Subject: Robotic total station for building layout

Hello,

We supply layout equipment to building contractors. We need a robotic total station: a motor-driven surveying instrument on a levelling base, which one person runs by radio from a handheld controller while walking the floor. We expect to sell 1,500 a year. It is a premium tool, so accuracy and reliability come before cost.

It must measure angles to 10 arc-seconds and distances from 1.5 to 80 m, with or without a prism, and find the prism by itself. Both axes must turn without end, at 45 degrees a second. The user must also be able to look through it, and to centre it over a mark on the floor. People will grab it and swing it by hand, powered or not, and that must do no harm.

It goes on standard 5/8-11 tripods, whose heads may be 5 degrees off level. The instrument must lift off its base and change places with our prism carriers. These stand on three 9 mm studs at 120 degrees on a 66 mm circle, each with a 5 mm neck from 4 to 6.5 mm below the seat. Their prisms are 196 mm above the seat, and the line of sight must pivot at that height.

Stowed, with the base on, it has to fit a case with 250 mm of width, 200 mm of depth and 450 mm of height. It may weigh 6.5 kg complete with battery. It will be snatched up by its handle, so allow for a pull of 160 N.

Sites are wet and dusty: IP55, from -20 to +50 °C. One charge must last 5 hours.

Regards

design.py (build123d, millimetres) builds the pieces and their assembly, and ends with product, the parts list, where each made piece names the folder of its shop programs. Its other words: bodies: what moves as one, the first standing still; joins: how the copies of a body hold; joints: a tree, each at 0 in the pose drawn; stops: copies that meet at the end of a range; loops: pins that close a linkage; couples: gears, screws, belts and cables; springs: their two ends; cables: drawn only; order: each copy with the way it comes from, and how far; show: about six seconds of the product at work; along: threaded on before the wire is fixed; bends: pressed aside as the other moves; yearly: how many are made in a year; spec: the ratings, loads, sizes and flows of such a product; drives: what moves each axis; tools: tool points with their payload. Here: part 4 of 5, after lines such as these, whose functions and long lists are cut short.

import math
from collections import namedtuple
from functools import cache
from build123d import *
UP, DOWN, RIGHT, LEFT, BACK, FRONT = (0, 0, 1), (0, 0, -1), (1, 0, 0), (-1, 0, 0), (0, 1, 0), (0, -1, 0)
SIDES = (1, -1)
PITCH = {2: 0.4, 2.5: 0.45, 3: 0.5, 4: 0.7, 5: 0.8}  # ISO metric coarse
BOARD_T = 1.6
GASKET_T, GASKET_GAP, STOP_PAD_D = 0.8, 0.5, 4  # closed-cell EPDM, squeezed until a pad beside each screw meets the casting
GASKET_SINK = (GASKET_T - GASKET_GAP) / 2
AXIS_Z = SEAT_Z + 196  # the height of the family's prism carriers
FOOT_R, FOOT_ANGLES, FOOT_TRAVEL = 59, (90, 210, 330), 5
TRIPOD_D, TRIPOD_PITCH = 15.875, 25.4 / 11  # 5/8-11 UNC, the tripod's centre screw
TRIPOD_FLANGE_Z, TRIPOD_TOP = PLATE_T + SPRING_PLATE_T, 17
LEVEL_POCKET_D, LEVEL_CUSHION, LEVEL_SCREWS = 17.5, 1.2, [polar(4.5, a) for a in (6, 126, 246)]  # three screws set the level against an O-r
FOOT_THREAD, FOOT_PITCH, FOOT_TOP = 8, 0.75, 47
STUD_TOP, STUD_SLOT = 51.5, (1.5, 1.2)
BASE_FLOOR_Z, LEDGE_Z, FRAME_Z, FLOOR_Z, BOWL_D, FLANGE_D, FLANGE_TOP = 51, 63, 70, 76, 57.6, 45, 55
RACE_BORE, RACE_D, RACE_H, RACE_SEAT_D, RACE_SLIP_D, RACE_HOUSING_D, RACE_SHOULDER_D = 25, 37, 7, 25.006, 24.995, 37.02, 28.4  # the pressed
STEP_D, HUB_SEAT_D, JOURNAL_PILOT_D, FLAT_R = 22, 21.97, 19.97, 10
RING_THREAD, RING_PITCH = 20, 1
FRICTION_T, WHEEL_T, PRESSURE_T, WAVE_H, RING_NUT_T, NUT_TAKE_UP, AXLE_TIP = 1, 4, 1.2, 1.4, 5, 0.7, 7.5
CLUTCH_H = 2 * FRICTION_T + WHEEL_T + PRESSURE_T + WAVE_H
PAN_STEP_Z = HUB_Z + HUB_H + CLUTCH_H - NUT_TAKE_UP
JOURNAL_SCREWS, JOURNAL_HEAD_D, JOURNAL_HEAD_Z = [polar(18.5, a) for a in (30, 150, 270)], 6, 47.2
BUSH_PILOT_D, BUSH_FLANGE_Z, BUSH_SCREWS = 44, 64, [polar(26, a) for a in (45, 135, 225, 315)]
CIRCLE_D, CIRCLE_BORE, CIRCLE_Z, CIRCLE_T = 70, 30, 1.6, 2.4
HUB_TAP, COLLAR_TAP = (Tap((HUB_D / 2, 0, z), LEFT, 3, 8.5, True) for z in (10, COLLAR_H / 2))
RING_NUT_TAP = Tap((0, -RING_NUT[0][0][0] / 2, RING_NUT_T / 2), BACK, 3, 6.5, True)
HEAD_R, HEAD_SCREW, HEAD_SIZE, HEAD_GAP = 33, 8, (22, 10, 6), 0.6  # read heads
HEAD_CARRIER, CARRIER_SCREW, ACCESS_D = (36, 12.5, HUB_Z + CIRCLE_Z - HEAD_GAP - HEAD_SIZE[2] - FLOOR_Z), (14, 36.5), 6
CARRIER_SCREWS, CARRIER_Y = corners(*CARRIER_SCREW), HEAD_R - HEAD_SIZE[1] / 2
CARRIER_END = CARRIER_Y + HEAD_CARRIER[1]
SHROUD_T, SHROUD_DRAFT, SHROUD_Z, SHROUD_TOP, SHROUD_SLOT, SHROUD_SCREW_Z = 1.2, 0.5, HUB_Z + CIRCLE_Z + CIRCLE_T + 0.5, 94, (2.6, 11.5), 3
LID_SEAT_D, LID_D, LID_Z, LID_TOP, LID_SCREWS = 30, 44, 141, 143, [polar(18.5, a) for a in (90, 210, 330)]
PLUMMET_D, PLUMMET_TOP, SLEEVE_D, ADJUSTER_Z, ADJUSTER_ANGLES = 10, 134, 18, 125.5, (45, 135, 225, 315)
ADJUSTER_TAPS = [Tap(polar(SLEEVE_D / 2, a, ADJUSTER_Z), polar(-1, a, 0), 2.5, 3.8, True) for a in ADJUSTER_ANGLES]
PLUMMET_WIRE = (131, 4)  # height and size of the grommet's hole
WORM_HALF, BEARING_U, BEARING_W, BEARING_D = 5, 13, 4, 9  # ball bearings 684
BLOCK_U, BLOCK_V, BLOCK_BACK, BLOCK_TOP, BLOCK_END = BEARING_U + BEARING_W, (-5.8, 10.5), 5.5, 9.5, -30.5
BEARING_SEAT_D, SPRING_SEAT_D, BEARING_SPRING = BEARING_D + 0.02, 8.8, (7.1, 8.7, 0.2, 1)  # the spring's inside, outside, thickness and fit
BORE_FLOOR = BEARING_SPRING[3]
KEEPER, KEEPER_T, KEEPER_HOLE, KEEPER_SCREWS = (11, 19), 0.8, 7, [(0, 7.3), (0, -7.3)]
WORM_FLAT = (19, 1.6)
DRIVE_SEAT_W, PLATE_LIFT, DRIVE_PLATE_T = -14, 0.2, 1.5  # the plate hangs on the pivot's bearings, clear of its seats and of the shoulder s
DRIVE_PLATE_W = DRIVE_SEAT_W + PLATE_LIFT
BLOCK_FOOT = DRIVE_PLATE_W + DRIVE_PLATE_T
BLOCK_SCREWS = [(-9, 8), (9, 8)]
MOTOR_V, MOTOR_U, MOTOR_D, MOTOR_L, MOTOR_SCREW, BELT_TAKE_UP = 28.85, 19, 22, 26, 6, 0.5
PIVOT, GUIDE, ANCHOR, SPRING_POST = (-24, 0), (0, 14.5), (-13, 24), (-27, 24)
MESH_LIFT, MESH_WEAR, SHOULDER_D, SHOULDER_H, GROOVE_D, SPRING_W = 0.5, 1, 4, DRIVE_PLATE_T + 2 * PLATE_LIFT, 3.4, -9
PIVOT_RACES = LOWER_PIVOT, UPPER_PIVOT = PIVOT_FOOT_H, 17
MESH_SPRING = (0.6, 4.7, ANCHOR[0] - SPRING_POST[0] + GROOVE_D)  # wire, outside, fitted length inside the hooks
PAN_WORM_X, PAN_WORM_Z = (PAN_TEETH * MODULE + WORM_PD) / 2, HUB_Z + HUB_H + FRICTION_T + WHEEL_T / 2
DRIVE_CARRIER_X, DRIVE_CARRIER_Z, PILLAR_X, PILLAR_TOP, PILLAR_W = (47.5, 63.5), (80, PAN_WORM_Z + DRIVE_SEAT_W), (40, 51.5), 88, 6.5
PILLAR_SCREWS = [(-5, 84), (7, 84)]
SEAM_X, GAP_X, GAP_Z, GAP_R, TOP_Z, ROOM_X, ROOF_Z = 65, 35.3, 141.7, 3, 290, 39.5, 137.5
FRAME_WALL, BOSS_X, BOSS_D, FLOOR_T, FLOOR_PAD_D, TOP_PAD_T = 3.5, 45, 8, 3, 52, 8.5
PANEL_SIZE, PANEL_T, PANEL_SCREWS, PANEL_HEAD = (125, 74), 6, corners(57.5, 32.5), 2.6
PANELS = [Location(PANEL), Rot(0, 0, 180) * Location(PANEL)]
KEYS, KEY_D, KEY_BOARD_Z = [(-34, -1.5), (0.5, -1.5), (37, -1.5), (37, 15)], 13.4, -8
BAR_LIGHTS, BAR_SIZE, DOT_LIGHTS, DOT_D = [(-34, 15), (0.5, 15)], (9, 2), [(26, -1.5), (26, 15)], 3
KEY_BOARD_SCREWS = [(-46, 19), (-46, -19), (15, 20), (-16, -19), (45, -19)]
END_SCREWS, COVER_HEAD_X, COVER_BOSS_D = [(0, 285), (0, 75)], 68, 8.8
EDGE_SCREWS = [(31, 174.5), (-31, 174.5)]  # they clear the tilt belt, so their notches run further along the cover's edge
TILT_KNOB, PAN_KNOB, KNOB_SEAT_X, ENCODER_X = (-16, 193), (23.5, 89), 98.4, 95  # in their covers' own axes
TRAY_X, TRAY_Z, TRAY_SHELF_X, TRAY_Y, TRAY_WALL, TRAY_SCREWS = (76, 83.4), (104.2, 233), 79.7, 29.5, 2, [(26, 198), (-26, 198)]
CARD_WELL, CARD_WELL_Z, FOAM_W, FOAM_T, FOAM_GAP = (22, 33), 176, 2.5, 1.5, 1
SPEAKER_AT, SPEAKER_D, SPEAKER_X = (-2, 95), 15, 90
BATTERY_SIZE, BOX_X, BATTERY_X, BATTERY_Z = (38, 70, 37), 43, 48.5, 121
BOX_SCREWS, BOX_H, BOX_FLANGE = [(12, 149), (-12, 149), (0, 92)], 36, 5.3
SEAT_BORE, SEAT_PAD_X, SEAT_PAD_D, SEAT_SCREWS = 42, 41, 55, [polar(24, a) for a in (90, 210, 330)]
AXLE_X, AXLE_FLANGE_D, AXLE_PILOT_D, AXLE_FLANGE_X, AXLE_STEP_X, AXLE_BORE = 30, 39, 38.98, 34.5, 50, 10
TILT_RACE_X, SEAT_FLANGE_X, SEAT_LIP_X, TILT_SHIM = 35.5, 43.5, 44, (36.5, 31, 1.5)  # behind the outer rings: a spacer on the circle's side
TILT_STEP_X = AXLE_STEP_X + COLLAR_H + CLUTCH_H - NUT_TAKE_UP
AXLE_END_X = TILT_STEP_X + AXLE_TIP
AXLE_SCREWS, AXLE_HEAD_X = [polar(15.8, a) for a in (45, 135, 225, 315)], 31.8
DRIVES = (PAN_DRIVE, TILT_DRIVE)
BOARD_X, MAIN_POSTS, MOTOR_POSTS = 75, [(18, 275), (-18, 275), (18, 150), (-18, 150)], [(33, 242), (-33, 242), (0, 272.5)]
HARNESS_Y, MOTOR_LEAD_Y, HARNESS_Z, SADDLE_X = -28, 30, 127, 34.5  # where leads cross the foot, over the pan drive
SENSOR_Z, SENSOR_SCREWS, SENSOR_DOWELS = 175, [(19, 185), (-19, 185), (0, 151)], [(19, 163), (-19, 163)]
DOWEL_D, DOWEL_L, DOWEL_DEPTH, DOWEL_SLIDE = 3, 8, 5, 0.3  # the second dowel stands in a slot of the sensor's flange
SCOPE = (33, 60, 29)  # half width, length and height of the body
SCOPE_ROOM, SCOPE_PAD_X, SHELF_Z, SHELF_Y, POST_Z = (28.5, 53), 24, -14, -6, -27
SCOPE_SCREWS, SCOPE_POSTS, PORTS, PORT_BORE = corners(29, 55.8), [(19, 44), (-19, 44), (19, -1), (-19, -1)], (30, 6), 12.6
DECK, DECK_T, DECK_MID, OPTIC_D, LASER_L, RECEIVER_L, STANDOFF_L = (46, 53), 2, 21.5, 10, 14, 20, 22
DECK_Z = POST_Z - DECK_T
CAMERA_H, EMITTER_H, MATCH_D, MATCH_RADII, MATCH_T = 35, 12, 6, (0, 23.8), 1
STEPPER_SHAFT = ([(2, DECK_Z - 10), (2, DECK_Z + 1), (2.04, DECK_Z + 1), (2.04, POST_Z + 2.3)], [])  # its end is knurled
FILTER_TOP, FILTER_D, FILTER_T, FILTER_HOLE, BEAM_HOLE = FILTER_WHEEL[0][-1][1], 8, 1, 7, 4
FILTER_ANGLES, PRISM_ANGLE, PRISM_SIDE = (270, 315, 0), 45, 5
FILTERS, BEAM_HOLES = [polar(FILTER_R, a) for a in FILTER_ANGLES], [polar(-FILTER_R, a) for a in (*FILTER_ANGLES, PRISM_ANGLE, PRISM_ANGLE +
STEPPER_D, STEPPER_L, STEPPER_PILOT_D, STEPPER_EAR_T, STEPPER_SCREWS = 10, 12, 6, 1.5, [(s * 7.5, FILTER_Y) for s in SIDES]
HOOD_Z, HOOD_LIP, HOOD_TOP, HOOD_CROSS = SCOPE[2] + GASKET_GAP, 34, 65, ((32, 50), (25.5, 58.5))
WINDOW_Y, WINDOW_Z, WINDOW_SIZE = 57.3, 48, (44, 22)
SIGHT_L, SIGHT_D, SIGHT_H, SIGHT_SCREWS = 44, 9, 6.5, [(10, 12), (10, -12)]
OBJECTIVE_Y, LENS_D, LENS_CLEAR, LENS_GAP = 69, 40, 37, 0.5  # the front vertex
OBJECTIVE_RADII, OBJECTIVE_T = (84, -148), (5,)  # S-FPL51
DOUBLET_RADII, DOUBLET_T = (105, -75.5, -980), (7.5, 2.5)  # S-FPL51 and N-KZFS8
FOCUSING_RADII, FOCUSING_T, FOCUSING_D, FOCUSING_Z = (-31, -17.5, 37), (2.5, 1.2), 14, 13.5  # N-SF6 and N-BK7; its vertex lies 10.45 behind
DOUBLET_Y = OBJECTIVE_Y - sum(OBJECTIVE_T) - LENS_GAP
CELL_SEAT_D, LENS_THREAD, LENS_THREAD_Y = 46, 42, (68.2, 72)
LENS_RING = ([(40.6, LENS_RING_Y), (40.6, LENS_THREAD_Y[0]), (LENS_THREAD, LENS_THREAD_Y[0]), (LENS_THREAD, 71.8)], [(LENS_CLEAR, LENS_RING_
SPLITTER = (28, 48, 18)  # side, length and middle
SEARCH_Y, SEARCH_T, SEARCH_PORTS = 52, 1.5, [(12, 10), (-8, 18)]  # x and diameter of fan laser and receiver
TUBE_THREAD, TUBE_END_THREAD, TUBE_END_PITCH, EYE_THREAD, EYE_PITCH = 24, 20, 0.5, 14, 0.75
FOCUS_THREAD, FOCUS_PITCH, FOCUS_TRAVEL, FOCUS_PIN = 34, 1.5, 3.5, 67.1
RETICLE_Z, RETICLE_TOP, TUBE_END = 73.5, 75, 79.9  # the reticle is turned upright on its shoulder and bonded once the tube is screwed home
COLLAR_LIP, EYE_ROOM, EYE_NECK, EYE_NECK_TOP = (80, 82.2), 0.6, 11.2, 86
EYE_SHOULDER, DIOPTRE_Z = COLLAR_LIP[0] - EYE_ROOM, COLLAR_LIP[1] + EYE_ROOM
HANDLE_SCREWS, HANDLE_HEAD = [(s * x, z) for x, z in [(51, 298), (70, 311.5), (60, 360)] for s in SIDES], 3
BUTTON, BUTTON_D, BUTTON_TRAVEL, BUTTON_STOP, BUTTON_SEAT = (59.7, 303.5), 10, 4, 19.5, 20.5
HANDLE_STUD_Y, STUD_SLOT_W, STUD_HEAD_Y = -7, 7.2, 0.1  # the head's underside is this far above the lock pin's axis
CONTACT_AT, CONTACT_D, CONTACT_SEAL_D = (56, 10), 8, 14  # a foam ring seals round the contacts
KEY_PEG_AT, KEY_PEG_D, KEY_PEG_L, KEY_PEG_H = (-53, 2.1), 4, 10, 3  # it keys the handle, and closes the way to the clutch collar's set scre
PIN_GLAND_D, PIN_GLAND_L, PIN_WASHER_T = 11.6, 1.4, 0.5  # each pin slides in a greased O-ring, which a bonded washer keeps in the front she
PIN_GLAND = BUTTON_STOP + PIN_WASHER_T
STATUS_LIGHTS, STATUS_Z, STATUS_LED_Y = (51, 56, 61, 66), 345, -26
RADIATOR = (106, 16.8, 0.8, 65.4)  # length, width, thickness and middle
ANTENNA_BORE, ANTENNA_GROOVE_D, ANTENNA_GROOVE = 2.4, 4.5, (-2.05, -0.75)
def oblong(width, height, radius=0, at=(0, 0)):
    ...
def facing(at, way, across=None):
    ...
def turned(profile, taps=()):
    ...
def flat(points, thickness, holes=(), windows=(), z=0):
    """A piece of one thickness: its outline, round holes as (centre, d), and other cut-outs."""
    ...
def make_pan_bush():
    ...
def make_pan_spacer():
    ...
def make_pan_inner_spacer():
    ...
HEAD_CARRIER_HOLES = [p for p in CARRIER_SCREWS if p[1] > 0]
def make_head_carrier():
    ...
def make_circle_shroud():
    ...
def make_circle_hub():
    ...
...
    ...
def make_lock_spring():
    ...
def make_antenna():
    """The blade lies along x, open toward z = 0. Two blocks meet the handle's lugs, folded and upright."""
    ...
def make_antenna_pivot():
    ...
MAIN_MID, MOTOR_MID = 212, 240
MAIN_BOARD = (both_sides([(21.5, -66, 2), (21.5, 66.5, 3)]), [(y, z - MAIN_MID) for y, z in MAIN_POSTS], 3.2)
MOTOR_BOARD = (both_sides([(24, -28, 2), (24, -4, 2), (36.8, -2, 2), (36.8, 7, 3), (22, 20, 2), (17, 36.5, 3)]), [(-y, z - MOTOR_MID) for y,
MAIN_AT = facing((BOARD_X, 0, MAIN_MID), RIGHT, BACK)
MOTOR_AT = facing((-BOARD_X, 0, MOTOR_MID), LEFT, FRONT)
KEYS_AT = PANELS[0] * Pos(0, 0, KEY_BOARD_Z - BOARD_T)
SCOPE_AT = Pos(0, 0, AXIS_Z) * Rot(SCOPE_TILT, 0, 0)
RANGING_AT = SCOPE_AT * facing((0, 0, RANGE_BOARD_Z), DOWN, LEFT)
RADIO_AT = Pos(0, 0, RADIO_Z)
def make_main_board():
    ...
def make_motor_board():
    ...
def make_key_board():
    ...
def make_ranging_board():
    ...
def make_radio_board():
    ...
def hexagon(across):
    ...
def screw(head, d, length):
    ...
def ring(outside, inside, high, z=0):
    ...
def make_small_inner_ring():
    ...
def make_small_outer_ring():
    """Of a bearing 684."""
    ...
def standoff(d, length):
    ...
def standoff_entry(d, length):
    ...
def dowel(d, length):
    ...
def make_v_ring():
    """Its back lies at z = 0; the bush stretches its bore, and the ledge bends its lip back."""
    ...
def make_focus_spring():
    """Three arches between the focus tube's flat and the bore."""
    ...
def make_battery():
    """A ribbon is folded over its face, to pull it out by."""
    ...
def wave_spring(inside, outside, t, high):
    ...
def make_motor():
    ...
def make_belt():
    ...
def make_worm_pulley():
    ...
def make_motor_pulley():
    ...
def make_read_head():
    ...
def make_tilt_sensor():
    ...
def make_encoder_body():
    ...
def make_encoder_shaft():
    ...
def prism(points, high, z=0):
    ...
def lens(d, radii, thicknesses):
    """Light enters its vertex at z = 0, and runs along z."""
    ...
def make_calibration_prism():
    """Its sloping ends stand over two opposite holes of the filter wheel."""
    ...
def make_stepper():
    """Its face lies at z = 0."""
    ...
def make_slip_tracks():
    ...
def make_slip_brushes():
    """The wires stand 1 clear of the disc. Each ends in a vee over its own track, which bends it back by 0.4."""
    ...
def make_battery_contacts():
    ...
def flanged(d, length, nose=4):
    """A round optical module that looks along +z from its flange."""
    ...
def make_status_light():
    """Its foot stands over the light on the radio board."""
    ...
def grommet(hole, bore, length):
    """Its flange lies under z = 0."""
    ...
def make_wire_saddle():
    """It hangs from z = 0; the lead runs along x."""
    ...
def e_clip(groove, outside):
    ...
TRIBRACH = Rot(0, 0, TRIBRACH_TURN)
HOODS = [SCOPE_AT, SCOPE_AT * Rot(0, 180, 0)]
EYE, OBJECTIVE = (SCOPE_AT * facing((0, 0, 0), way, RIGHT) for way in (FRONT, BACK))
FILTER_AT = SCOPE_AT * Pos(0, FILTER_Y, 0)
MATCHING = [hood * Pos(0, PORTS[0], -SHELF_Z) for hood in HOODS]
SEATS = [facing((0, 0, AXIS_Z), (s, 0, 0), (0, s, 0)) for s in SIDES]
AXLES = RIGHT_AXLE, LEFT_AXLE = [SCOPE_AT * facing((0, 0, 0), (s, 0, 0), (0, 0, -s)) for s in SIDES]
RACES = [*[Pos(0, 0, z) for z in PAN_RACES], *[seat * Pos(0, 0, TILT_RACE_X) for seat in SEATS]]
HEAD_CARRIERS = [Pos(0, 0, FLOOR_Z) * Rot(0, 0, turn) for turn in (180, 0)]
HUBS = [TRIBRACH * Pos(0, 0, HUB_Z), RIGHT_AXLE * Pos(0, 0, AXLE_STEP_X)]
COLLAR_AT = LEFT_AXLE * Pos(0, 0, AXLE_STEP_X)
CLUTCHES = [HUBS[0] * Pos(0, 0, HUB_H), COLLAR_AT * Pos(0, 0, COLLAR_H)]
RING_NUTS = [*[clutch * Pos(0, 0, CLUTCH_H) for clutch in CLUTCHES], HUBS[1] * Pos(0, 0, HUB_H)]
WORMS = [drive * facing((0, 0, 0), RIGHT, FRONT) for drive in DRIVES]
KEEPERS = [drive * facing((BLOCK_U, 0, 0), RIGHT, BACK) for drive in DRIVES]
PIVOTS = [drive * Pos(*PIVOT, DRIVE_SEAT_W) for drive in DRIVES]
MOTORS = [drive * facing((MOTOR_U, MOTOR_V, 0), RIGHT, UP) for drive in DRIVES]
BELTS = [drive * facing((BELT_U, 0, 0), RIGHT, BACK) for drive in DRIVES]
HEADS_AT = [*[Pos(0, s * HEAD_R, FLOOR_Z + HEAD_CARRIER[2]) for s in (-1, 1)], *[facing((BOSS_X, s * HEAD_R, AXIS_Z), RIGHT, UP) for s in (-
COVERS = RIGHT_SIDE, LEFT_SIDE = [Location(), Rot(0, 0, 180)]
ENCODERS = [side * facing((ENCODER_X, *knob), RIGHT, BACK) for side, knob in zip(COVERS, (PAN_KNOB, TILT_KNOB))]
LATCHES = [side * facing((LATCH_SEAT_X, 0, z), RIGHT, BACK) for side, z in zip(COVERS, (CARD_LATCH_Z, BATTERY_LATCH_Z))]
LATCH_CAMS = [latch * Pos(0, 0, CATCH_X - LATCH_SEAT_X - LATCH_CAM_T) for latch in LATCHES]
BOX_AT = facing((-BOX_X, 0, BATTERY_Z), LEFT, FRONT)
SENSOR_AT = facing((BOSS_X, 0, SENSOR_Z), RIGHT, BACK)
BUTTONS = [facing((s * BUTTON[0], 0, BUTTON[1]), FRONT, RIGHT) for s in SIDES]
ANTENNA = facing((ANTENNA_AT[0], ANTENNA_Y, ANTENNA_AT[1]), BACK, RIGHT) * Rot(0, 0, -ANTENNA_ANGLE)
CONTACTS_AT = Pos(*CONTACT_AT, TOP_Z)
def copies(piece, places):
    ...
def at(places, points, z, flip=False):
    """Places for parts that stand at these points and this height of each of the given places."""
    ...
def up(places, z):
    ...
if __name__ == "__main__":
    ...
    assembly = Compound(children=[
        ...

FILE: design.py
        *copies(screw("cap", 3, 8), at(TRIBRACH, JOURNAL_SCREWS, JOURNAL_HEAD_Z, True)),  # Journal screw
        *copies(ring(30, RACE_BORE, RACE_H), RACES),  # Axis bearing inner
        *copies(ring(RACE_D, 30.4, RACE_H), RACES),  # Axis bearing outer
        Location() * make_pan_spacer(),  # Pan spacer-1
        Location() * make_pan_inner_spacer(),  # Pan inner spacer-1
        Location() * make_pan_bush(),  # Pan bush-1
        Pos(0, 0, FRAME_Z) * make_v_ring(),  # Pan seal-1
        *copies(screw("cap", 3, 12), at(Location(), BUSH_SCREWS, BUSH_FLANGE_Z, True)),  # Bush screw
        Location() * make_frame(),  # Frame-1
        *copies(make_circle_hub(), HUBS),  # Circle hub
        *copies(ring(CIRCLE_D, CIRCLE_BORE, CIRCLE_T), up(HUBS, CIRCLE_Z)),  # Glass circle
        COLLAR_AT * make_clutch_collar(),  # Clutch collar-1
        *copies(screw("set", 3, 8), [p * facing((FLAT_R + 8, 0, t.at[2]), RIGHT) for p, t in zip([*HUBS, COLLAR_AT], (HUB_TAP, HUB_TAP, COLLAR_TAP))]),  # Hub set screw
        *copies(make_friction_washer(), [c * Pos(0, 0, z) for c in CLUTCHES for z in (0, FRICTION_T + WHEEL_T)]),  # Friction washer
        Pos(0, 0, PAN_WORM_Z - WHEEL_T / 2) * make_pan_wheel(),  # Pan wheel-1
        CLUTCHES[1] * Pos(0, 0, FRICTION_T) * make_tilt_wheel(),  # Tilt wheel-1
        *copies(make_pressure_washer(), up([c * Rot(0, 0, -90) for c in CLUTCHES], 2 * FRICTION_T + WHEEL_T)),  # Pressure washer
        *copies(wave_spring(23, 31.6, 0.5, WAVE_H), up(CLUTCHES, CLUTCH_H - WAVE_H)),  # Clutch spring
        *copies(make_ring_nut(), RING_NUTS),  # Ring nut
        *copies(screw("set", 3, 6), [nut * facing(RING_NUT_TAP.at, FRONT) for nut in RING_NUTS]),  # Ring nut set screw
        *copies(make_head_carrier(), HEAD_CARRIERS),  # Head carrier
        *copies(screw("cap", 2.5, 10), at(HEAD_CARRIERS, HEAD_CARRIER_HOLES, HEAD_CARRIER[2])),  # Head carrier screw
        *copies(turned(([(ACCESS_D + 0.1, -3), (ACCESS_D + 0.1, 0), (8.5, 0), (8.5, 0.4), (7, 0.8)], [])), at(Location(), CARRIER_SCREWS, LID_Z + 0.1)),  # Roof plug
        *copies(make_read_head(), HEADS_AT),  # Read head
        *copies(screw("pan", 2.5, 6), at(HEADS_AT, [(s * HEAD_SCREW, 0) for s in SIDES], 2.5)),  # Head screw
        Location() * make_circle_shroud(),  # Circle shroud-1
        *copies(screw("pan", 2, 4), [c * facing((0, CARRIER_END + SHROUD_T + 0.03, SHROUD_SCREW_Z), BACK) for c in HEAD_CARRIERS]),  # Shroud screw
        Location() * make_plummet_lid(),  # Plummet lid-1
        *copies(screw("pan", 2.5, 6), at(Location(), LID_SCREWS, LID_TOP)),  # Lid screw
        *copies(screw("set", 2.5, 4), [facing(t.at, -Vector(t.way)) for t in ADJUSTER_TAPS]),  # Plummet set screw
        Pos(0, 0, PLUMMET_TOP - 24) * ring(PLUMMET_D, 0, 24),  # Laser plummet-1
        facing((0, -SLEEVE_D / 2, PLUMMET_WIRE[0]), BACK) * grommet(PLUMMET_WIRE[1], 2.5, 2.5),  # Plummet grommet-1
        *copies(make_wire_saddle(), [Pos(s * SADDLE_X, y, ROOF_Z) for y in (HARNESS_Y, MOTOR_LEAD_Y) for s in SIDES]),  # Wire saddle
        Location() * make_drive_carrier(),  # Drive carrier-1
        *copies(screw("cap", 3, 25), [facing((DRIVE_CARRIER_X[1], *p), RIGHT) for p in PILLAR_SCREWS]),  # Drive carrier screw
        *copies(make_floating_plate(), DRIVES),  # Floating plate
        *copies(make_shoulder_screw(), at(list(DRIVES), (GUIDE, ANCHOR), DRIVE_SEAT_W)),  # Shoulder screw
        *copies(make_spring_post(), at(list(DRIVES), [SPRING_POST], BLOCK_FOOT)),  # Spring post
        *copies(flat(hexagon(5.5), 2.4, [((0, 0), 3)]), at(list(DRIVES), [SPRING_POST], DRIVE_PLATE_W, True)),  # Spring post nut
        *copies(make_mesh_spring(), [d * facing(((ANCHOR[0] + SPRING_POST[0] - MESH_SPRING[2]) / 2, ANCHOR[1], SPRING_W), RIGHT) for d in DRIVES]),  # Mesh spring
        *copies(make_worm_block(), DRIVES),  # Worm block
        *copies(screw("cap", 2.5, 6), at(list(DRIVES), BLOCK_SCREWS, DRIVE_PLATE_W, True)),  # Block screw
        *copies(make_worm(), WORMS),  # Worm
        *copies(make_small_inner_ring(), [w * Pos(0, 0, z) for w in WORMS for z in (-BLOCK_U, BEARING_U)]),  # Worm bearing inner
        *copies(make_small_outer_ring(), [w * Pos(0, 0, z) for w in WORMS for z in (-BLOCK_U, BEARING_U)]),  # Worm bearing outer
        *copies(make_bearing_keeper(), KEEPERS),  # Bearing keeper
        *copies(screw("pan", 2, 4), at(KEEPERS, KEEPER_SCREWS, KEEPER_T)),  # Keeper screw
        *copies(wave_spring(*BEARING_SPRING), up(WORMS, -BLOCK_U - BORE_FLOOR) + up(PIVOTS, UPPER_PIVOT + BEARING_W)),  # Bearing spring
        *copies(make_pivot_post(), PIVOTS),  # Pivot post
        *copies(make_pivot_foot(), PIVOTS),  # Pivot foot
        *copies(make_small_inner_ring(), [p * Pos(0, 0, z) for p in PIVOTS for z in PIVOT_RACES]),  # Pivot bearing inner
        *copies(make_small_outer_ring(), [p * Pos(0, 0, z) for p in PIVOTS for z in PIVOT_RACES]),  # Pivot bearing outer
        *copies(make_worm_pulley(), BELTS),  # Worm pulley
        *copies(screw("set", 2.5, 3), [b * facing((-WORM_FLAT[1] - 3, 0, -5.4), LEFT) for b in BELTS]),  # Pulley set screw
        *copies(make_motor(), MOTORS),  # Motor
        *copies(ring(2, 0, 29.5, -20), MOTORS),  # Motor shaft
        *copies(screw("pan", 2, 4), at(MOTORS, [(s * MOTOR_SCREW, 0) for s in SIDES], DRIVE_PLATE_T)),  # Motor screw
        *copies(make_motor_pulley(), at(BELTS, [(MOTOR_V, 0)], 0)),  # Motor pulley
        *copies(make_belt(), BELTS),  # Belt
        SCOPE_AT * make_telescope_body(),  # Telescope body-1
        RIGHT_AXLE * Pos(0, 0, SCOPE_PAD_X) * grommet(AXLE_BORE, 6, AXLE_X - SCOPE_PAD_X - 0.5),  # Axle grommet-1
        *copies(make_tilt_axle(), AXLES),  # Tilt axle
        *copies(screw("cap", 2.5, 8), at(AXLES, AXLE_SCREWS, AXLE_HEAD_X)),  # Axle screw
        *copies(make_tilt_seat(), SEATS),  # Tilt seat
        *copies(screw("cap", 3, 8), at(SEATS, SEAT_SCREWS, SEAT_FLANGE_X)),  # Seat screw
        SEATS[0] * Pos(0, 0, TILT_RACE_X + RACE_H) * make_tilt_spacer(),  # Tilt spacer-1
        SEATS[1] * Pos(0, 0, TILT_RACE_X + RACE_H) * wave_spring(TILT_SHIM[1], TILT_SHIM[0], 0.4, TILT_SHIM[2]),  # Tilt preload spring-1
        RIGHT_AXLE * Pos(0, 0, AXLE_END_X) * make_slip_tracks(),  # Slip tracks-1
        MAIN_AT * Pos(0, AXIS_Z - MAIN_MID, 0) * make_slip_brushes(),  # Slip brushes-1
        OBJECTIVE * make_objective_cell(),  # Objective cell-1
        EYE * Pos(0, 0, -OBJECTIVE_Y) * lens(LENS_D, OBJECTIVE_RADII, OBJECTIVE_T),  # Objective-1
        OBJECTIVE * make_lens_spacer(),  # Lens spacer-1
        EYE * Pos(0, 0, -DOUBLET_Y) * lens(LENS_D, DOUBLET_RADII, DOUBLET_T),  # Objective doublet-1
        OBJECTIVE * make_lens_ring(),  # Lens ring-1
        *copies(screw("set", 3, 6), at(HOODS, [(0, 56.3)], SCOPE[2] - 0.01)),  # Cell set screw
        SCOPE_AT * prism(oblong(*SPLITTER[:2], at=(0, SPLITTER[2])), SPLITTER[0], SHELF_Z),  # Beam splitter-1
        *copies(lens(MATCH_D, MATCH_RADII, [MATCH_T]), MATCHING),  # Matching lens
        SCOPE_AT * make_ranging_deck(),  # Ranging deck-1
        SCOPE_AT * Pos(0, PORTS[0], DECK_Z) * flanged(OPTIC_D, LASER_L, DECK_T),  # Ranging laser-1
        SCOPE_AT * Pos(0, PORTS[1], DECK_Z) * flanged(OPTIC_D, RECEIVER_L, DECK_T),  # Ranging receiver-1
        FILTER_AT * Pos(0, 0, DECK_Z) * make_stepper(),  # Filter motor-1
        FILTER_AT * turned(STEPPER_SHAFT),  # Filter motor shaft-1
        *copies(screw("pan", 2, 4), at(SCOPE_AT, STEPPER_SCREWS, DECK_Z - STEPPER_EAR_T, True)),  # Filter motor screw
        FILTER_AT * make_filter_wheel(),  # Filter wheel-1
        FILTER_AT * Pos(*FILTERS[0], FILTER_TOP) * ring(FILTER_D, 0, FILTER_T),  # Clear filter-1
        FILTER_AT * Pos(*FILTERS[1], FILTER_TOP) * ring(FILTER_D, 0, FILTER_T),  # Grey filter-1
        FILTER_AT * Pos(*FILTERS[2], FILTER_TOP) * ring(FILTER_D, 0, FILTER_T),  # Dark filter-1
        FILTER_AT * Pos(0, 0, FILTER_TOP) * Rot(0, 0, PRISM_ANGLE) * make_calibration_prism(),  # Calibration prism-1
        SCOPE_AT * prism(oblong(20, 20, 1, (0, PORTS[1])), CAMERA_H, SHELF_Z + SPLITTER[0]),  # Aiming camera-1
        MATCHING[0] * turned(([(OPTIC_D, 0), (OPTIC_D, EMITTER_H)], [(MATCH_D + 1, 0), (MATCH_D + 1, 2), (0, 2)])),  # Aiming emitter-1
        SCOPE_AT * make_search_bracket(),  # Search bracket-1
        *copies(screw("pan", 2.5, 6), at(SCOPE_AT, SCOPE_POSTS[:2], SCOPE[2] + SEARCH_T)),  # Bracket screw
        SCOPE_AT * facing((SEARCH_PORTS[0][0], SEARCH_Y - SEARCH_T, WINDOW_Z), BACK) * flanged(SEARCH_PORTS[0][1], 24),  # Fan laser-1
        SCOPE_AT * facing((SEARCH_PORTS[1][0], SEARCH_Y - SEARCH_T, WINDOW_Z), BACK) * flanged(SEARCH_PORTS[1][1], 20),  # Search receiver-1
        *copies(standoff(2.5, STANDOFF_L), at(SCOPE_AT, SCOPE_POSTS, DECK_Z, True)),  # Ranging post
        RANGING_AT * make_ranging_board(),  # Ranging board-1
        *copies(screw("pan", 2.5, 6), at(RANGING_AT, SCOPE_POSTS, BOARD_T)),  # Ranging board screw
        EYE * make_eyepiece_tube(),  # Eyepiece tube-1
        EYE * ring(11.9, 0, RETICLE_TOP - RETICLE_Z, RETICLE_Z),  # Reticle-1
        EYE * make_focus_tube(),  # Focus tube-1
        EYE * make_focus_spring(),  # Focus spring-1
        EYE * Pos(0, 0, FOCUSING_Z) * lens(FOCUSING_D, FOCUSING_RADII, FOCUSING_T),  # Focusing lens-1
        EYE * ring(14, 0, 22, 40),  # Erecting prism-1
        EYE * make_focus_nut(),  # Focus nut-1
        EYE * facing((15.5, 0, FOCUS_PIN), RIGHT) * screw("set", 2, 10),  # Focus pin-1
        EYE * make_focus_sleeve(),  # Focus sleeve-1
        EYE * make_focus_grip(),  # Focus grip-1
        EYE * make_eyepiece_collar(),  # Eyepiece collar-1
        EYE * make_eyepiece(),  # Eyepiece-1
        EYE * Pos(0, 0, sum(COLLAR_LIP) / 2) * Torus(6, 0.5),  # Eyepiece seal-1
        EYE * make_dioptre_ring(),  # Dioptre ring-1
        EYE * ring(8, 0, 6.5, 78.5),  # Eye lens-1
        *copies(make_telescope_gasket(), up(HOODS, SCOPE[2] - GASKET_SINK)),  # Telescope gasket
        HOODS[0] * make_search_cover(),  # Search cover-1
        HOODS[1] * make_ranging_cover(),  # Ranging cover-1
        SCOPE_AT * facing((0, WINDOW_Y, WINDOW_Z), BACK, RIGHT) * prism(oblong(*WINDOW_SIZE), 1),  # Search window-1
        *copies(screw("cap", 2, 10), at(HOODS, SCOPE_SCREWS, HOOD_LIP)),  # Telescope cover screw
        *copies(make_sight(), up(HOODS, HOOD_TOP)),  # Coarse sight
        *copies(ring(6, 0, SIGHT_L - 2), [h * facing((0, 1 - SIGHT_L / 2, HOOD_TOP + SIGHT_H), BACK) for h in HOODS]),  # Sight rod
        *copies(screw("pan", 2.2, 6.5), at(HOODS, SIGHT_SCREWS, HOOD_TOP + 2)),  # Sight screw
        SENSOR_AT * make_tilt_sensor(),  # Tilt sensor-1
        *copies(dowel(DOWEL_D, DOWEL_L), [facing((BOSS_X - DOWEL_DEPTH, *p), RIGHT) for p in SENSOR_DOWELS]),  # Sensor dowel
        *copies(screw("pan", 2.5, 8), at(SENSOR_AT, [(y, z - SENSOR_Z) for y, z in SENSOR_SCREWS], 2.5)),  # Sensor screw
        *copies(standoff(3, BOARD_X - BOSS_X), at(MAIN_AT, MAIN_BOARD[1], BOSS_X - BOARD_X) + at(MOTOR_AT, MOTOR_BOARD[1], BOSS_X - BOARD_X)),  # Board post
        MAIN_AT * make_main_board(),  # Main board-1
        MOTOR_AT * make_motor_board(),  # Motor board-1
        *copies(screw("pan", 3, 6), at(MAIN_AT, MAIN_BOARD[1], BOARD_T) + at(MOTOR_AT, MOTOR_BOARD[1], BOARD_T)),  # Board screw
        BOX_AT * make_battery_box(),  # Battery box-1
        *copies(screw("pan", 2.5, 6), at(BOX_AT, [(y, z - BATTERY_Z) for y, z in BOX_SCREWS], 2)),  # Box screw
        BOX_AT * make_battery_contacts(),  # Battery contacts-1
        BOX_AT * make_battery(),  # Battery-1
        BOX_AT * Pos(0, 0, BOX_H) * make_battery_box_seal(),  # Battery box seal-1
        LEFT_SIDE * make_battery_tray(),  # Battery tray-1
        *copies(make_cover_gasket(), [side * Location(across_x(SEAM_X - GASKET_SINK)) for side in COVERS]),  # Cover gasket
        RIGHT_SIDE * make_right_cover(),  # Right cover-1
        LEFT_SIDE * make_left_cover(),  # Left cover-1
        *copies(screw("cap", 2.5, 8), [side * facing((COVER_HEAD_X, *p), RIGHT) for side, points in zip(COVERS, (END_SCREWS, END_SCREWS + EDGE_SCREWS)) for p in points]),  # Cover screw
        facing((SPEAKER_X, *SPEAKER_AT), LEFT) * ring(SPEAKER_D, 0, 4),  # Speaker-1
        RIGHT_SIDE * make_card_tray(),  # Card tray-1
        *copies(ring(5, 2.6, 0.5), [facing((COVER_HEAD_X - 0.5, *p), RIGHT) for p in TRAY_SCREWS]),  # Tray washer
        *copies(screw("cap", 2.5, 8), [facing((COVER_HEAD_X, *p), RIGHT) for p in TRAY_SCREWS]),  # Tray screw
        RIGHT_SIDE * make_card_door(),  # Card door-1
        LEFT_SIDE * make_battery_door(),  # Battery door-1
        *copies(make_card_door_seal(), [Location(across_x(x)) for x in (TRAY_X[1], BOARD_X + BOARD_T + FOAM_GAP - FOAM_T)]),  # Card door seal
        LEFT_SIDE * make_battery_door_seal(),  # Battery door seal-1
        *copies(make_latch_knob(), LATCHES),  # Latch knob
        *copies(Torus(4.85, 0.75), up(LATCHES, -0.45)),  # Latch seal
        *copies(make_latch_cam(), [LATCH_CAMS[0] * Rot(0, 0, 90), LATCH_CAMS[1]]),  # Latch cam
        *copies(screw("pan", 2.2, 6.5), at(LATCH_CAMS, [(0, 0)], 0, True)),  # Latch screw
        *copies(make_encoder_body(), ENCODERS),  # Knob encoder
        *copies(make_encoder_shaft(), ENCODERS),  # Knob shaft
        *copies(flat(hexagon(10), 2, [((0, 0), 7)]), up(ENCODERS, KNOB_SEAT_X - ENCODER_X)),  # Encoder nut
        *copies(make_drive_knob(), up(ENCODERS, KNOB_SEAT_X - ENCODER_X + 0.4)),  # Drive knob
        *copies(ring(10.26, 9.66, 3, 4.6), up(ENCODERS, KNOB_SEAT_X - ENCODER_X + 0.4)),  # Knob ring
        *copies(make_panel_gasket(), up(PANELS, -PANEL_T - GASKET_GAP - GASKET_SINK)),  # Panel gasket
        PANELS[0] * make_key_panel(),  # Key panel-1
        PANELS[1] * make_blank_cover(),  # Blank cover-1
        *copies(screw("cap", 2.5, 8), at(PANELS, PANEL_SCREWS, -PANEL_HEAD)),  # Panel screw
        PANELS[0] * make_key_foil(),  # Key foil-1
        *copies(make_key(), at(PANELS[0], KEYS, 0)),  # Key
        *copies(prism(oblong(*BAR_SIZE), 6.5), at(PANELS[0], BAR_LIGHTS, -6.5)),  # Bar light
        *copies(ring(DOT_D, 0, 6.5), at(PANELS[0], DOT_LIGHTS, -6.5)),  # Dot light
        KEYS_AT * make_key_board(),  # Key board-1
        *copies(screw("pan", 2.2, 6.5), at(KEYS_AT, KEY_BOARD_SCREWS, 0, True)),  # Key board screw
        *copies(make_handle_stud(), [Pos(s * BUTTON[0], HANDLE_STUD_Y, 0) for s in SIDES]),  # Handle stud
        Pos(*KEY_PEG_AT, TOP_Z + KEY_PEG_H - KEY_PEG_L) * dowel(KEY_PEG_D, KEY_PEG_L),  # Key peg-1
        CONTACTS_AT * Pos(0, 0, -FOAM_GAP) * make_contact_seal(),  # Contact seal-1
        CONTACTS_AT * ring(CONTACT_D, 0, 8, -8),  # Handle contact pads-1
        CONTACTS_AT * ring(CONTACT_D, 0, 5),  # Handle contact pins-1
        Location() * make_handle_front(),  # Handle front-1
        Rot(0, 0, 180) * make_handle_rear(),  # Handle rear-1

        *copies(screw("pan", 2.2, 9.5), [facing((x, -HANDLE_HEAD, z), FRONT) for x, z in HANDLE_SCREWS]),  # Handle screw
        *copies(make_lock_pin(), BUTTONS),  # Lock pin
        *copies(make_lock_spring(), up(BUTTONS, -BUTTON_SEAT)),  # Lock spring
        *copies(Torus(BUTTON_D / 2 + 0.5, 0.5), up(BUTTONS, PIN_GLAND + PIN_GLAND_L / 2)),  # Lock pin seal
        *copies(ring(13.2, BUTTON_D + 0.3, PIN_WASHER_T), up(BUTTONS, BUTTON_STOP)),  # Lock pin washer
        RADIO_AT * make_radio_board(),  # Radio board-1
        *copies(make_status_light(), [Pos(x, 0, 0) for x in STATUS_LIGHTS]),  # Status light
        ANTENNA * make_antenna(),  # Antenna-1
        ANTENNA * prism(oblong(*RADIATOR[:2], at=(RADIATOR[3], 0)), RADIATOR[2]),  # Radiator-1
        ANTENNA * make_antenna_pivot(),  # Antenna pivot-1
        ANTENNA * Pos(0, 0, sum(ANTENNA_GROOVE) / 2) * Torus(ANTENNA_GROOVE_D / 2 + 0.5, 0.5),  # Antenna seal-1
        ANTENNA * ring(ANTENNA_BORE + 0.4, 0.8, 5, -5),  # Wire seal-1
        ANTENNA * Pos(0, 0, -3.7) * wave_spring(6.4, 11, 0.15, 1.3),  # Antenna wave washer-1
        ANTENNA * Pos(0, 0, -4.3) * e_clip(5, 11),  # Antenna clip-1
    ])


# ================================================================ the product
def made(name, material, finish, **more):
    return {name: {"folder": name.lower().replace(" ", "_"), "material": material, "finish": finish, **more}}


def bought(name, what, material=None, finish=None, grams=None, **more):
    given = {"material": material, "finish": finish, "grams": grams}
    return {name: {"bought": what, **{k: v for k, v in given.items() if v}, **more}}


def thread(male, d, pitch, z0, z1, point=(0, 0)):
    return {"male": male, "d": d, "pitch": pitch, "from": [*point, z0], "to": [*point, z1]}


def n(name, *numbers):
    return [f"{name}-{k}" for k in numbers or [1]]


def every(name, count):
    return n(name, *range(1, count + 1))


def one(*names):
    return [f"{name}-1" for name in names]


WHITE, YELLOW, BLACK = "#d9d8cc", "#f0c814", "#1c1c1e"
ALU, CAST, SHELL, BRONZE, BRASS, STAINLESS = "aluminium 6061-T6", "aluminium A356", "PC-ABS", "phosphor bronze", "brass C360", "stainless steel 303"
ANODISED, PLASTIC, GLASS = f"{BLACK} anodised", f"{BLACK} plastic", ("glass", "clear glass")
AXIS_BEARING = "angular contact ball bearing 71805, 25 x 37 x 7, P5, sealed, matched for a light preload"
STEPPER = "micro stepper motor 10 x 12, two phases, 20 steps, 3.3 V 0.06 A, 0.5 mN m, knurled shaft 2"
PIECES = {
    **made("Base plate", CAST, f"{BLACK} paint"),
    **made("Spring plate", "stainless spring steel 301", "blackened steel", flexible=True),
    **made("Tripod nut", ALU, ANODISED, threads=[thread(False, TRIPOD_D, TRIPOD_PITCH, 0.5, TRIPOD_TOP)]),
    **made("Footscrew", STAINLESS, "stainless steel", threads=[thread(True, FOOT_THREAD, FOOT_PITCH, 23.5, FOOT_TOP)]),
    **made("Footscrew knob", "PA6-GF30", PLASTIC),
    **made("Footscrew nut", BRASS, f"{BLACK} paint", threads=[thread(False, FOOT_THREAD, FOOT_PITCH, 26.5, FOOT_TOP - FOOT_TRAVEL)]),
    **made("Nut cap", ALU, ANODISED),
    **made("Tribrach body", CAST, f"{BLACK} paint"),
    **made("Lock plate", "stainless steel 304", "stainless steel"),
    **made("Lock cam", "stainless steel 420", "stainless steel"),
    **made("Lock knob", "PA6-GF30", PLASTIC),
    **made("Fixed base", ALU, f"{WHITE} paint"),
    **made("Stud", STAINLESS, "stainless steel", threads=[thread(True, 5, PITCH[5], 45.4, STUD_TOP)]),
    **made("Pan journal", "alloy steel 42CrMo4", "ground steel", threads=[thread(True, RING_THREAD, RING_PITCH, PAN_STEP_Z + 1.6, PAN_STEP_Z + AXLE_TIP)]),
    **made("Pan bush", STAINLESS, "stainless steel"),
    **made("Pan spacer", STAINLESS, "stainless steel"),
    **made("Pan inner spacer", STAINLESS, "stainless steel"),
    **made("Frame", CAST, f"{WHITE} paint"),
    **made("Head carrier", ALU, "aluminium"),
    **made("Circle shroud", SHELL, PLASTIC),
    **made("Drive carrier", ALU, "aluminium"),
    **made("Circle hub", STAINLESS, "stainless steel"),
    **made("Clutch collar", STAINLESS, "stainless steel"),
    **made("Friction washer", "acetal (POM)", "white plastic"),
    **made("Pressure washer", "stainless steel 304", "stainless steel"),
    **made("Ring nut", BRASS, "brass", threads=[thread(False, RING_THREAD, RING_PITCH, 0, RING_NUT_T)]),
    **made("Pan wheel", BRONZE, "bronze"),
    **made("Tilt wheel", BRONZE, "bronze"),
    **made("Plummet lid", ALU, f"{WHITE} paint"),
    **made("Floating plate", "stainless steel 304", "stainless steel"),
    **made("Shoulder screw", STAINLESS, "stainless steel", threads=[thread(True, 3, PITCH[3], -1, -4.6)]),
    **made("Spring post", STAINLESS, "stainless steel", threads=[thread(True, 3, PITCH[3], -1, -4.6)]),
    **made("Mesh spring", "stainless steel 304", "stainless steel"),
    **made("Worm block", ALU, "aluminium"),
    **made("Bearing keeper", "stainless steel 304", "stainless steel"),
    **made("Pivot post", STAINLESS, "stainless steel", threads=[thread(True, 3, PITCH[3], -0.4, -5.2)]),
    **made("Pivot foot", STAINLESS, "stainless steel"),
    **made("Worm", "alloy steel 42CrMo4", "ground steel"),
    **made("Telescope body", CAST, f"{WHITE} paint", inside="black paint", threads=[{"male": False, "d": TUBE_THREAD, "pitch": 1, "from": [0, -SCOPE[1], 0], "to": [0, -SCOPE_ROOM[1], 0]}]),
    **made("Tilt axle", "alloy steel 42CrMo4", "ground steel", threads=[thread(True, RING_THREAD, RING_PITCH, TILT_STEP_X + 1.6, AXLE_END_X)]),
    **made("Tilt seat", STAINLESS, "stainless steel"),
    **made("Tilt spacer", "stainless steel 304", "stainless steel"),
    **made("Objective cell", ALU, ANODISED, threads=[thread(False, LENS_THREAD, 0.75, *LENS_THREAD_Y)]),
    **made("Lens ring", ALU, ANODISED, threads=[thread(True, LENS_THREAD, 0.75, LENS_THREAD_Y[0], LENS_RING[0][-1][1])]),
    **made("Lens spacer", ALU, ANODISED),
    **made("Ranging deck", "aluminium 5052-H32", ANODISED),
    **made("Filter wheel", ALU, ANODISED),
    **made("Search bracket", "aluminium 5052-H32", ANODISED),
    **made("Eyepiece tube", ALU, ANODISED, threads=[thread(True, TUBE_THREAD, 1, 53, 58.4), thread(True, TUBE_END_THREAD, TUBE_END_PITCH, 76.8, 79.4), thread(False, EYE_THREAD, EYE_PITCH, 76.2, TUBE_END)]),
    **made("Focus tube", BRASS, "brass"),
    **made("Focus nut", "acetal (POM)", PLASTIC, threads=[thread(True, FOCUS_THREAD, FOCUS_PITCH, FOCUS_PIN - 2, FOCUS_PIN + 2)]),
    **made("Focus sleeve", BRASS, f"{BLACK} paint", threads=[thread(False, FOCUS_THREAD, FOCUS_PITCH, 60.1, 71.2)]),
    **made("Focus grip", SHELL, PLASTIC),
    **made("Eyepiece collar", ALU, ANODISED, threads=[thread(False, TUBE_END_THREAD, TUBE_END_PITCH, 76, 79.1)]),
    **made("Eyepiece", ALU, ANODISED, threads=[thread(True, EYE_THREAD, EYE_PITCH, 76.3, EYE_SHOULDER)]),
    **made("Dioptre ring", ALU, ANODISED),
    **made("Telescope gasket", "foam", "black rubber"),
    **made("Search cover", SHELL, f"{WHITE} plastic"),
    **made("Ranging cover", SHELL, f"{WHITE} plastic"),
    **made("Coarse sight", "aluminium 6063-T6", ANODISED),
    **made("Battery box", "PC-ABS V0", PLASTIC),
    **made("Battery box seal", "foam", "black rubber"),
    **made("Battery tray", "PC-ABS V0", PLASTIC),
    **made("Cover gasket", "foam", "black rubber"),
    **made("Right cover", SHELL, f"{WHITE} plastic"),
    **made("Left cover", SHELL, f"{WHITE} plastic"),
    **made("Card door", SHELL, f"{WHITE} plastic"),
    **made("Battery door", SHELL, f"{WHITE} plastic"),
    **made("Card tray", SHELL, PLASTIC),
    **made("Card door seal", "foam", "black rubber"),
    **made("Battery door seal", "rubber EPDM", "black rubber"),
    **made("Latch knob", "PA6-GF30", PLASTIC),
    **made("Latch cam", "acetal (POM)", PLASTIC),
    **made("Drive knob", SHELL, PLASTIC),
    **made("Panel gasket", "foam", "black rubber"),
    **made("Key panel", SHELL, f"{YELLOW} plastic"),
    **made("Blank cover", SHELL, f"{YELLOW} plastic"),
    **made("Key foil", "PET", "#26262a plastic"),
    **made("Key", "silicone", "#303034 plastic"),
    **made("Handle stud", STAINLESS, "stainless steel", threads=[thread(True, 4, PITCH[4], 283, 288.6)]),
    **made("Contact seal", "foam", "black rubber"),
    **made("Handle front", "PA6-GF30", PLASTIC),
    **made("Handle rear", "PA6-GF30", PLASTIC),
    **made("Lock pin", ALU, ANODISED),
    **made("Lock spring", "stainless steel 304", "stainless steel"),
    **made("Antenna", SHELL, PLASTIC),
    **made("Antenna pivot", BRASS, "brass"),
    **{k: v for name in ("Main", "Motor", "Key", "Ranging", "Radio") for k, v in made(f"{name} board", "FR4", "green").items()},
    **{name: {"bought": size} for size, names in {
        "ISO4762 M4x12": ["Base plate screw"], "ISO7089 M4": ["Stop washer"], "ISO4032 M3": ["Spring post nut"], "ISO7045 M4x6": ["Stop screw"], "ISO7045 M3x6": ["Lock plate screw", "Board screw"],
        "ISO4762 M3x8": ["Journal screw", "Seat screw"], "ISO4762 M3x12": ["Bush screw"], "ISO4026 M3x8": ["Hub set screw"], "ISO4026 M3x4": ["Nut set screw"],
        "ISO7045 M2.5x6": ["Head screw", "Bracket screw", "Ranging board screw", "Box screw", "Lid screw"], "ISO4762 M2.5x6": ["Block screw"],
        "BEARING 684": ["Worm bearing inner", "Worm bearing outer", "Pivot bearing inner", "Pivot bearing outer"], "ORING 10x1": ["Lock pin seal"], "ORING 4.5x1": ["Antenna seal"],
        "ISO4026 M2.5x3": ["Pulley set screw"], "ISO7045 M2x4": ["Motor screw", "Keeper screw", "Shroud screw", "Filter motor screw"], "ISO4762 M2.5x8": ["Axle screw", "Cover screw", "Tray screw"], "ISO4026 M3x6": ["Cell set screw"],
        "ISO4026 M2x10": ["Focus pin"], "ISO4762 M2x10": ["Telescope cover screw"], "TAPPING 2.2x6.5": ["Sight screw", "Latch screw", "Key board screw"], "ISO7045 M2.5x8": ["Sensor screw"],
        "ISO4762 M2x16": ["Level screw"], "ISO4762 M2.5x10": ["Head carrier screw"], "ISO4762 M3x25": ["Drive carrier screw"], "ISO4026 M2.5x4": ["Plummet set screw"],
        "ISO2338 3x8": ["Sensor dowel"], "ISO2338 4x10": ["Key peg"], "ORING 13x1.5": ["Level cushion"], "ORING 11x1": ["Eyepiece seal"],
        "ORING 8.2x1.5": ["Latch seal"], "TAPPING 2.2x9.5": ["Handle screw"], "DIN6799 5": ["Antenna clip"], "DIN6799 6": ["Lock clip"]}.items() for name in names},
    **bought("Panel screw", "ISO4762 M2.5x8", finish="stainless steel"),
    "Ranging post": standoff_entry(2.5, STANDOFF_L), "Board post": standoff_entry(3, BOARD_X - BOSS_X),
    **bought("Lock plate washer", "large washer ISO 7093 M3, 3.2 x 9 x 0.8", "stainless steel", "stainless steel"),
    **bought("Foot ball", "hardened stainless steel ball 6 mm, grade 25", "stainless steel 420", "stainless steel"),
    **bought("Vee pin", "hardened dowel pin 3 m6 x 8, stainless steel, ISO 8734", "stainless steel 420", "stainless steel"),
    **bought("Circular level", "circular spirit level 17 mm in a mount with three M2 holes, 8 arc-minutes", "brass", "#b9c7a0 plastic", 9, threads=[thread(False, 2, PITCH[2], 0, 5, p) for p in LEVEL_SCREWS]),
    **bought("Axis bearing inner", AXIS_BEARING, "bearing steel 100Cr6", "ground steel", 9),
    **bought("Axis bearing outer", AXIS_BEARING, "bearing steel 100Cr6", "ground steel", 12),
    **bought("Tilt preload spring", "wave spring washer for a 37 mm bore, 36.5 x 31 x 0.4, 3 high when free, 60 N", "spring steel", "bright steel", 0.9, flexible=True),
    **bought("Bearing spring", "wave spring washer for a 9 mm bore, 8.7 x 7.1 x 0.2, 1.5 high when free, 26 N at 1", "stainless steel", "stainless steel", 0.03, flexible=True),
    **bought("Pan seal", "V-ring V-60A, 9 wide when free, NBR", "rubber NBR", "black rubber", 6),
    **bought("Roof plug", "push-in rubber blanking plug for a 6 mm hole", "rubber", "black rubber"),
    **bought("Tray washer", "polyamide sealing washer M2.5, 2.6 x 5 x 0.5", "PA6", "white plastic"),
    **bought("Lock pin washer", "polyamide washer 10.3 x 13.2 x 0.5", "PA6", "white plastic"),
    **bought("Wire seal", "silicone single-wire seal for a 2.4 mm bore and 0.8 mm wire, 5 long", "silicone", "black rubber"),
    **bought("Focus spring", "linear wave spring 36 x 4 x 0.15, three waves, 1.4 high when free, 5 N", "spring steel", "blackened steel", 0.2, flexible=True),
    **bought("Glass circle", "absolute coded glass disc 70 x 30 x 2.4, chrome on glass", *GLASS, 19),
    **bought("Read head", "optical encoder read head, LED and line sensor, 3.3 V 20 mA", "PBT", PLASTIC, 4),
    **bought("Clutch spring", "wave spring washer 31.6 x 23 x 0.5, three waves, 2 high when free, 150 N at 1.4", "spring steel", "bright steel", 1.4, flexible=True),
    **bought("Ring nut set screw", "brass set screw M3 x 6, flat point", "brass", "brass", threads=[thread(True, 3, PITCH[3], 0, -6)]),
    **bought("Lock plate spring", "wave spring washer for bearing 6004, 41 x 33 x 0.4, 3 high when free, 120 N", "spring steel", "bright steel", 1.5, flexible=True),
    **bought("Lock wave washer", "wave spring washer 6.4 x 12 x 0.15, 1.6 high when free, 15 N", "spring steel", "blackened steel", flexible=True),
    **bought("Antenna wave washer", "wave spring washer 6.4 x 11 x 0.15, 1.8 high when free, 15 N", "spring steel", "blackened steel", flexible=True),
    **bought("Plummet window", "glass window 12.7 x 1, coated", *GLASS, 0.3),
    **bought("Laser plummet", "laser diode module 10 x 24, 635 nm 1 mW, 3.3 V", "brass", "brass", 9),
    **bought("Plummet grommet", "push-in rubber grommet for a 4 mm hole, bore 2.5", "rubber", "black rubber"),
    **bought("Axle grommet", "push-in rubber grommet for a 10 mm hole, bore 6", "rubber", "black rubber"),
    **bought("Wire saddle", "self-adhesive wire saddle 10 x 10, 13 high", "PA6", "white plastic"),
    **bought("Worm pulley", "timing pulley MXL, 40 teeth, 3.2 mm belt, bore 4", "aluminium", "aluminium", 7, threads=[{"male": False, "d": 2.5, "pitch": 0.45, "from": [-5, 0, -5.4], "to": [-2, 0, -5.4]}]),
    **bought("Motor pulley", "timing pulley MXL, 10 teeth, 3.2 mm belt, bore 2", "aluminium", "aluminium", 0.4),
    **bought("Belt", "timing belt MXL, 3.2 wide, endless, 55 teeth", "rubber", "black rubber", 0.4, flexible=True),
    **bought("Motor", "coreless DC motor 22 x 26 with 512-line encoder, 6 V 4 W, 6.8 mN m, 8200 rpm", "steel", "blackened steel", 46, threads=[thread(False, 2, 0.4, 0, -3.5, (s * MOTOR_SCREW, 0)) for s in SIDES]),
    **bought("Motor shaft", "coreless DC motor 22 x 26 with 512-line encoder, 6 V 4 W, 6.8 mN m, 8200 rpm", "steel", "bright steel", 0.7),
    **bought("Slip tracks", "slip ring track disc 18 mm, 4 gold tracks, 1 A", "FR4", "gold", 1.5),
    **bought("Slip brushes", "slip ring brush block, 4 pairs of gold wires, 1 A", "PBT", "gold", 0.6, flexible=True),
    **bought("Objective", "lens 40 mm, S-FPL51 glass, R 84 / -148, 5 thick, coated for 450 to 900 nm", "glass", "#16302e plastic", 14),
    **bought("Objective doublet", "cemented doublet 40 mm, S-FPL51 and N-KZFS8 glass, R 105 / -75.5 / -980, 7.5 and 2.5 thick, coated for 450 to 900 nm", *GLASS, 39),
    **bought("Beam splitter", "cemented N-BK7 beam splitter prism 28 x 28 x 48, with central mirror spots for the front ports and dichroic faces for the rear ones", *GLASS, 94),
    **bought("Matching lens", "singlet lens 6 mm, plano-concave, f -46 mm, glass", *GLASS, 0.1),
    **bought("Ranging laser", "laser diode module 658 nm 5 mW, 3.3 V, adjustable collimator, 2 mm beam, with 100 MHz modulation input and reference photodiode", "brass", "brass", 12),
    **bought("Ranging receiver", "avalanche photodiode module 150 MHz with preamplifier and bias control for a gain of 5 to 150, diode 16 behind its flange, 3.3 V", "brass", "nickel", 12),
    **bought("Filter motor", STEPPER, "steel", "zinc steel", 4),
    **bought("Filter motor shaft", STEPPER, "steel", "bright steel", 0.5),
    **bought("Clear filter", "glass window 8 x 1, coated", *GLASS, 0.1),
    **bought("Grey filter", "neutral density filter glass 8 x 1, density 2", *GLASS, 0.1),
    **bought("Dark filter", "neutral density filter glass 8 x 1, density 4", *GLASS, 0.1),
    **bought("Calibration prism", "dove prism 5 x 5 x 29 of grey glass, density 5", *GLASS, 1.5),
    **bought("Aiming camera", "CMOS camera module 20 x 20 x 35, sensor 30.5 behind its face, 3.3 V", "aluminium", ANODISED, 14),
    **bought("Aiming emitter", "laser diode module 785 nm, collimated, with a diffuser of 4 degrees, 3.3 V 0.1 W", "brass", "brass", 6),
    **bought("Fan laser", "line laser module 850 nm, 3.3 V", "brass", "brass", 18),
    **bought("Search receiver", "photodiode receiver module with 18 mm lens, 3.3 V", "aluminium", ANODISED, 18),
    **bought("Reticle", "glass reticle 12 x 1.5", *GLASS, 0.4),
    **bought("Focusing lens", "cemented doublet 14 mm, N-SF6 and N-BK7 glass, R -31 / -17.5 / 37, 2.5 and 1.2 thick, coated", *GLASS, 2.5),
    **bought("Erecting prism", "Schmidt-Pechan erecting prism in a mount 14 x 22, 9 clear, with a path of 42 in N-BK7 and 11 in air", *GLASS, 8.5),
    **bought("Eye lens", "orthoscopic eyepiece 8 mm, f 8 mm", *GLASS, 0.9),
    **bought("Search window", "infrared filter glass 44 x 22 x 1", "glass", "#101418 plastic", 2.4),
    **bought("Sight rod", "collimator sight rod 6 x 42 with cross", *GLASS, 3),
    **bought("Tilt sensor", "dual-axis liquid tilt sensor, 4 arc-minutes, 3.3 V, flange with a dowel hole and slot", "aluminium", "aluminium", 62),
    **bought("Battery", "lithium-ion battery pack 7.4 V 5.8 Ah with protection, thermistor and pull ribbon", "PC-ABS", "dark grey plastic", 210),
    **bought("Battery contacts", "sprung battery contact block, keyed, 3 pins, 3 A", "PBT", "gold", 2),
    **bought("Speaker", "speaker 15 mm, 8 ohm 0.5 W, waterproof", "steel", PLASTIC, 2),
    **bought("Knob encoder", "sealed rotary encoder 11 mm, IP65, no detents, 24 pulses, bush 7, shaft 15", "zinc steel", "zinc steel", 4, threads=[thread(True, 7, 0.75, 0.5, 7)]),
    **bought("Knob shaft", "sealed rotary encoder 11 mm, IP65, no detents, 24 pulses, bush 7, shaft 15", "aluminium", "aluminium", 1.2),
    **bought("Knob ring", "split spring clip for knob hubs, 3 x 0.3, bore 9.3 when free", "spring steel", "blackened steel", 0.2, flexible=True),
    **bought("Encoder nut", "panel nut M7 x 0.75", "brass", "nickel", 0.8, threads=[thread(False, 7, 0.75, 0, 2)]),
    **bought("Bar light", "light pipe 9 x 2", "PC", "white plastic"),
    **bought("Dot light", "light pipe 3 mm", "PC", "white plastic"),
    **bought("Status light", "right-angle light pipe 1.5 mm", "PC", "clear"),
    **bought("Handle contact pads", "target connector 8 mm, 4 gold pads, 1 A", "PBT", "gold", 1),
    **bought("Handle contact pins", "spring-pin connector 8 mm, 4 pins, 1 A", "PBT", "gold", 0.6),
    **bought("Radiator", "printed dipole antenna 2.4 GHz, 106 x 17, black, adhesive", "FR4", PLASTIC, 2),
}

# ---------------------------------------------------------------- what moves as one, and what holds it together
AXES = ("pan", "tilt")
BODIES = {
    "base plate": one("Base plate", "Spring plate", "Tripod nut") + every("Base plate screw", 3) + every("Vee pin", 6),
    **{f"footscrew {k}": [f"{name}-{k}" for name in ("Footscrew", "Foot ball", "Footscrew knob", "Stop washer", "Stop screw")] for k in (1, 2, 3)},
    "tribrach": one("Tribrach body", "Circular level", "Level cushion", "Lock plate spring", "Lock wave washer")
    + [c for name in ("Footscrew nut", "Nut set screw", "Nut cap", "Level screw", "Lock plate washer", "Lock plate screw") for c in every(name, 3)],
    "lock plate": one("Lock plate"),
    "lock knob": one("Lock cam", "Lock knob", "Lock clip"),
    "fixed base": one("Fixed base", "Pan journal", "Plummet window", "Circle hub", "Glass circle", "Hub set screw", "Pan wheel", "Pressure washer", "Clutch spring", "Ring nut", "Ring nut set screw")
    + one("Pan inner spacer") + every("Stud", 3) + every("Journal screw", 3) + every("Friction washer", 2) + every("Axis bearing inner", 2),
    "alidade": one("Frame", "Pan bush", "Pan spacer", "Pan seal", "Drive carrier", "Tilt spacer", "Tilt preload spring", "Key peg", "Contact seal", "Card tray", "Circle shroud", "Battery tray", "Battery box seal",
                   "Plummet lid", "Plummet grommet", "Laser plummet", "Slip brushes", "Tilt sensor", "Main board", "Motor board", "Battery box", "Battery contacts",
                   "Right cover", "Left cover", "Speaker", "Card door", "Latch seal", "Key panel", "Blank cover", "Key foil", "Key board", "Handle contact pads")
    + [c for name, count in {"Axis bearing outer": 4, "Head carrier": 2, "Head carrier screw": 4, "Roof plug": 4, "Lid screw": 3, "Plummet set screw": 4, "Drive carrier screw": 2,
                             "Sensor dowel": 2, "Tray screw": 2, "Tray washer": 2, "Card door seal": 2, "Shroud screw": 2, "Pivot post": 2, "Pivot foot": 2, "Pivot bearing inner": 4,
                             "Bush screw": 4, "Read head": 4, "Head screw": 8, "Shoulder screw": 4, "Tilt seat": 2, "Seat screw": 6, "Sensor screw": 3,
                             "Board post": 7, "Board screw": 7, "Box screw": 3, "Cover gasket": 2, "Cover screw": 6, "Knob encoder": 2, "Encoder nut": 2, "Panel gasket": 2, "Panel screw": 8,
                             "Key": 4, "Bar light": 2, "Dot light": 2, "Key board screw": 5, "Handle stud": 2, "Mesh spring": 2, "Wire saddle": 4}.items() for c in every(name, count)],
    "telescope": one("Telescope body", "Axle grommet", "Clutch collar", "Tilt wheel", "Slip tracks", "Objective cell", "Objective", "Lens spacer", "Objective doublet", "Lens ring",
                     "Beam splitter", "Ranging deck", "Ranging laser", "Ranging receiver", "Filter motor", "Aiming camera",
                     "Aiming emitter", "Search bracket", "Fan laser", "Search receiver", "Ranging board", "Eyepiece tube", "Reticle", "Eyepiece collar", "Eyepiece seal", "Search cover", "Ranging cover", "Search window")
    + [f"{name}-2" for name in ("Circle hub", "Glass circle", "Pressure washer", "Clutch spring")] + n("Hub set screw", 2, 3) + n("Friction washer", 3, 4) + n("Ring nut", 2, 3)
    + n("Ring nut set screw", 2, 3) + n("Axis bearing inner", 3, 4)
    + [c for name, count in {"Tilt axle": 2, "Axle screw": 8, "Cell set screw": 2, "Bracket screw": 2, "Ranging post": 4, "Ranging board screw": 4, "Telescope gasket": 2,
                             "Telescope cover screw": 8, "Coarse sight": 2, "Sight rod": 2, "Sight screw": 4, "Matching lens": 2, "Filter motor screw": 2}.items() for c in every(name, count)],
    "filter wheel": one("Filter wheel", "Filter motor shaft", "Clear filter", "Grey filter", "Dark filter", "Calibration prism"),
    "focus ring": one("Focus sleeve", "Focus grip"),
    "focus tube": one("Focus tube", "Focusing lens", "Erecting prism", "Focus nut", "Focus pin", "Focus spring"),
    "eyepiece": one("Eyepiece", "Eye lens", "Dioptre ring"),
    "battery": one("Battery"),
    "battery door": ["Battery door-1", "Battery door seal-1", "Latch seal-2"],
    "handle": one("Handle front", "Handle rear", "Handle contact pins", "Radio board", "Antenna wave washer") + every("Handle screw", 6) + every("Status light", 4)
    + [c for name in ("Lock spring", "Lock pin seal", "Lock pin washer") for c in every(name, 2)],
    "antenna": one("Antenna", "Radiator", "Antenna pivot", "Antenna seal", "Wire seal", "Antenna clip"),
}
# Glue is retaining compound on nuts, pins, bearings and motor pulleys, and on bush, seats, axles, lid, lens mounts and the handle's seam a sealant that lets go
# On threads it is locker: every machine screw, stud and ring nut has it, but only the focus pin and those that it seals in a through hole are listed
JOINS = [
    *[[f"{a}-{k}", f"{b}-{k}", "press"] for k in (1, 2, 3) for a, b in (("Footscrew knob", "Footscrew"), ("Foot ball", "Footscrew"), ("Nut cap", "Footscrew nut"))],
    *[[nut, "Tribrach body-1", "glue"] for nut in every("Footscrew nut", 3)],
    *[[*one(a, b), "press"] for a, b in [("Lock knob", "Lock cam"), ("Pan seal", "Pan bush"), ("Key peg", "Frame"), ("Plummet grommet", "Plummet lid"), ("Axle grommet", "Telescope body"),
                                             ("Filter wheel", "Filter motor shaft"), ("Wire seal", "Antenna pivot")]],
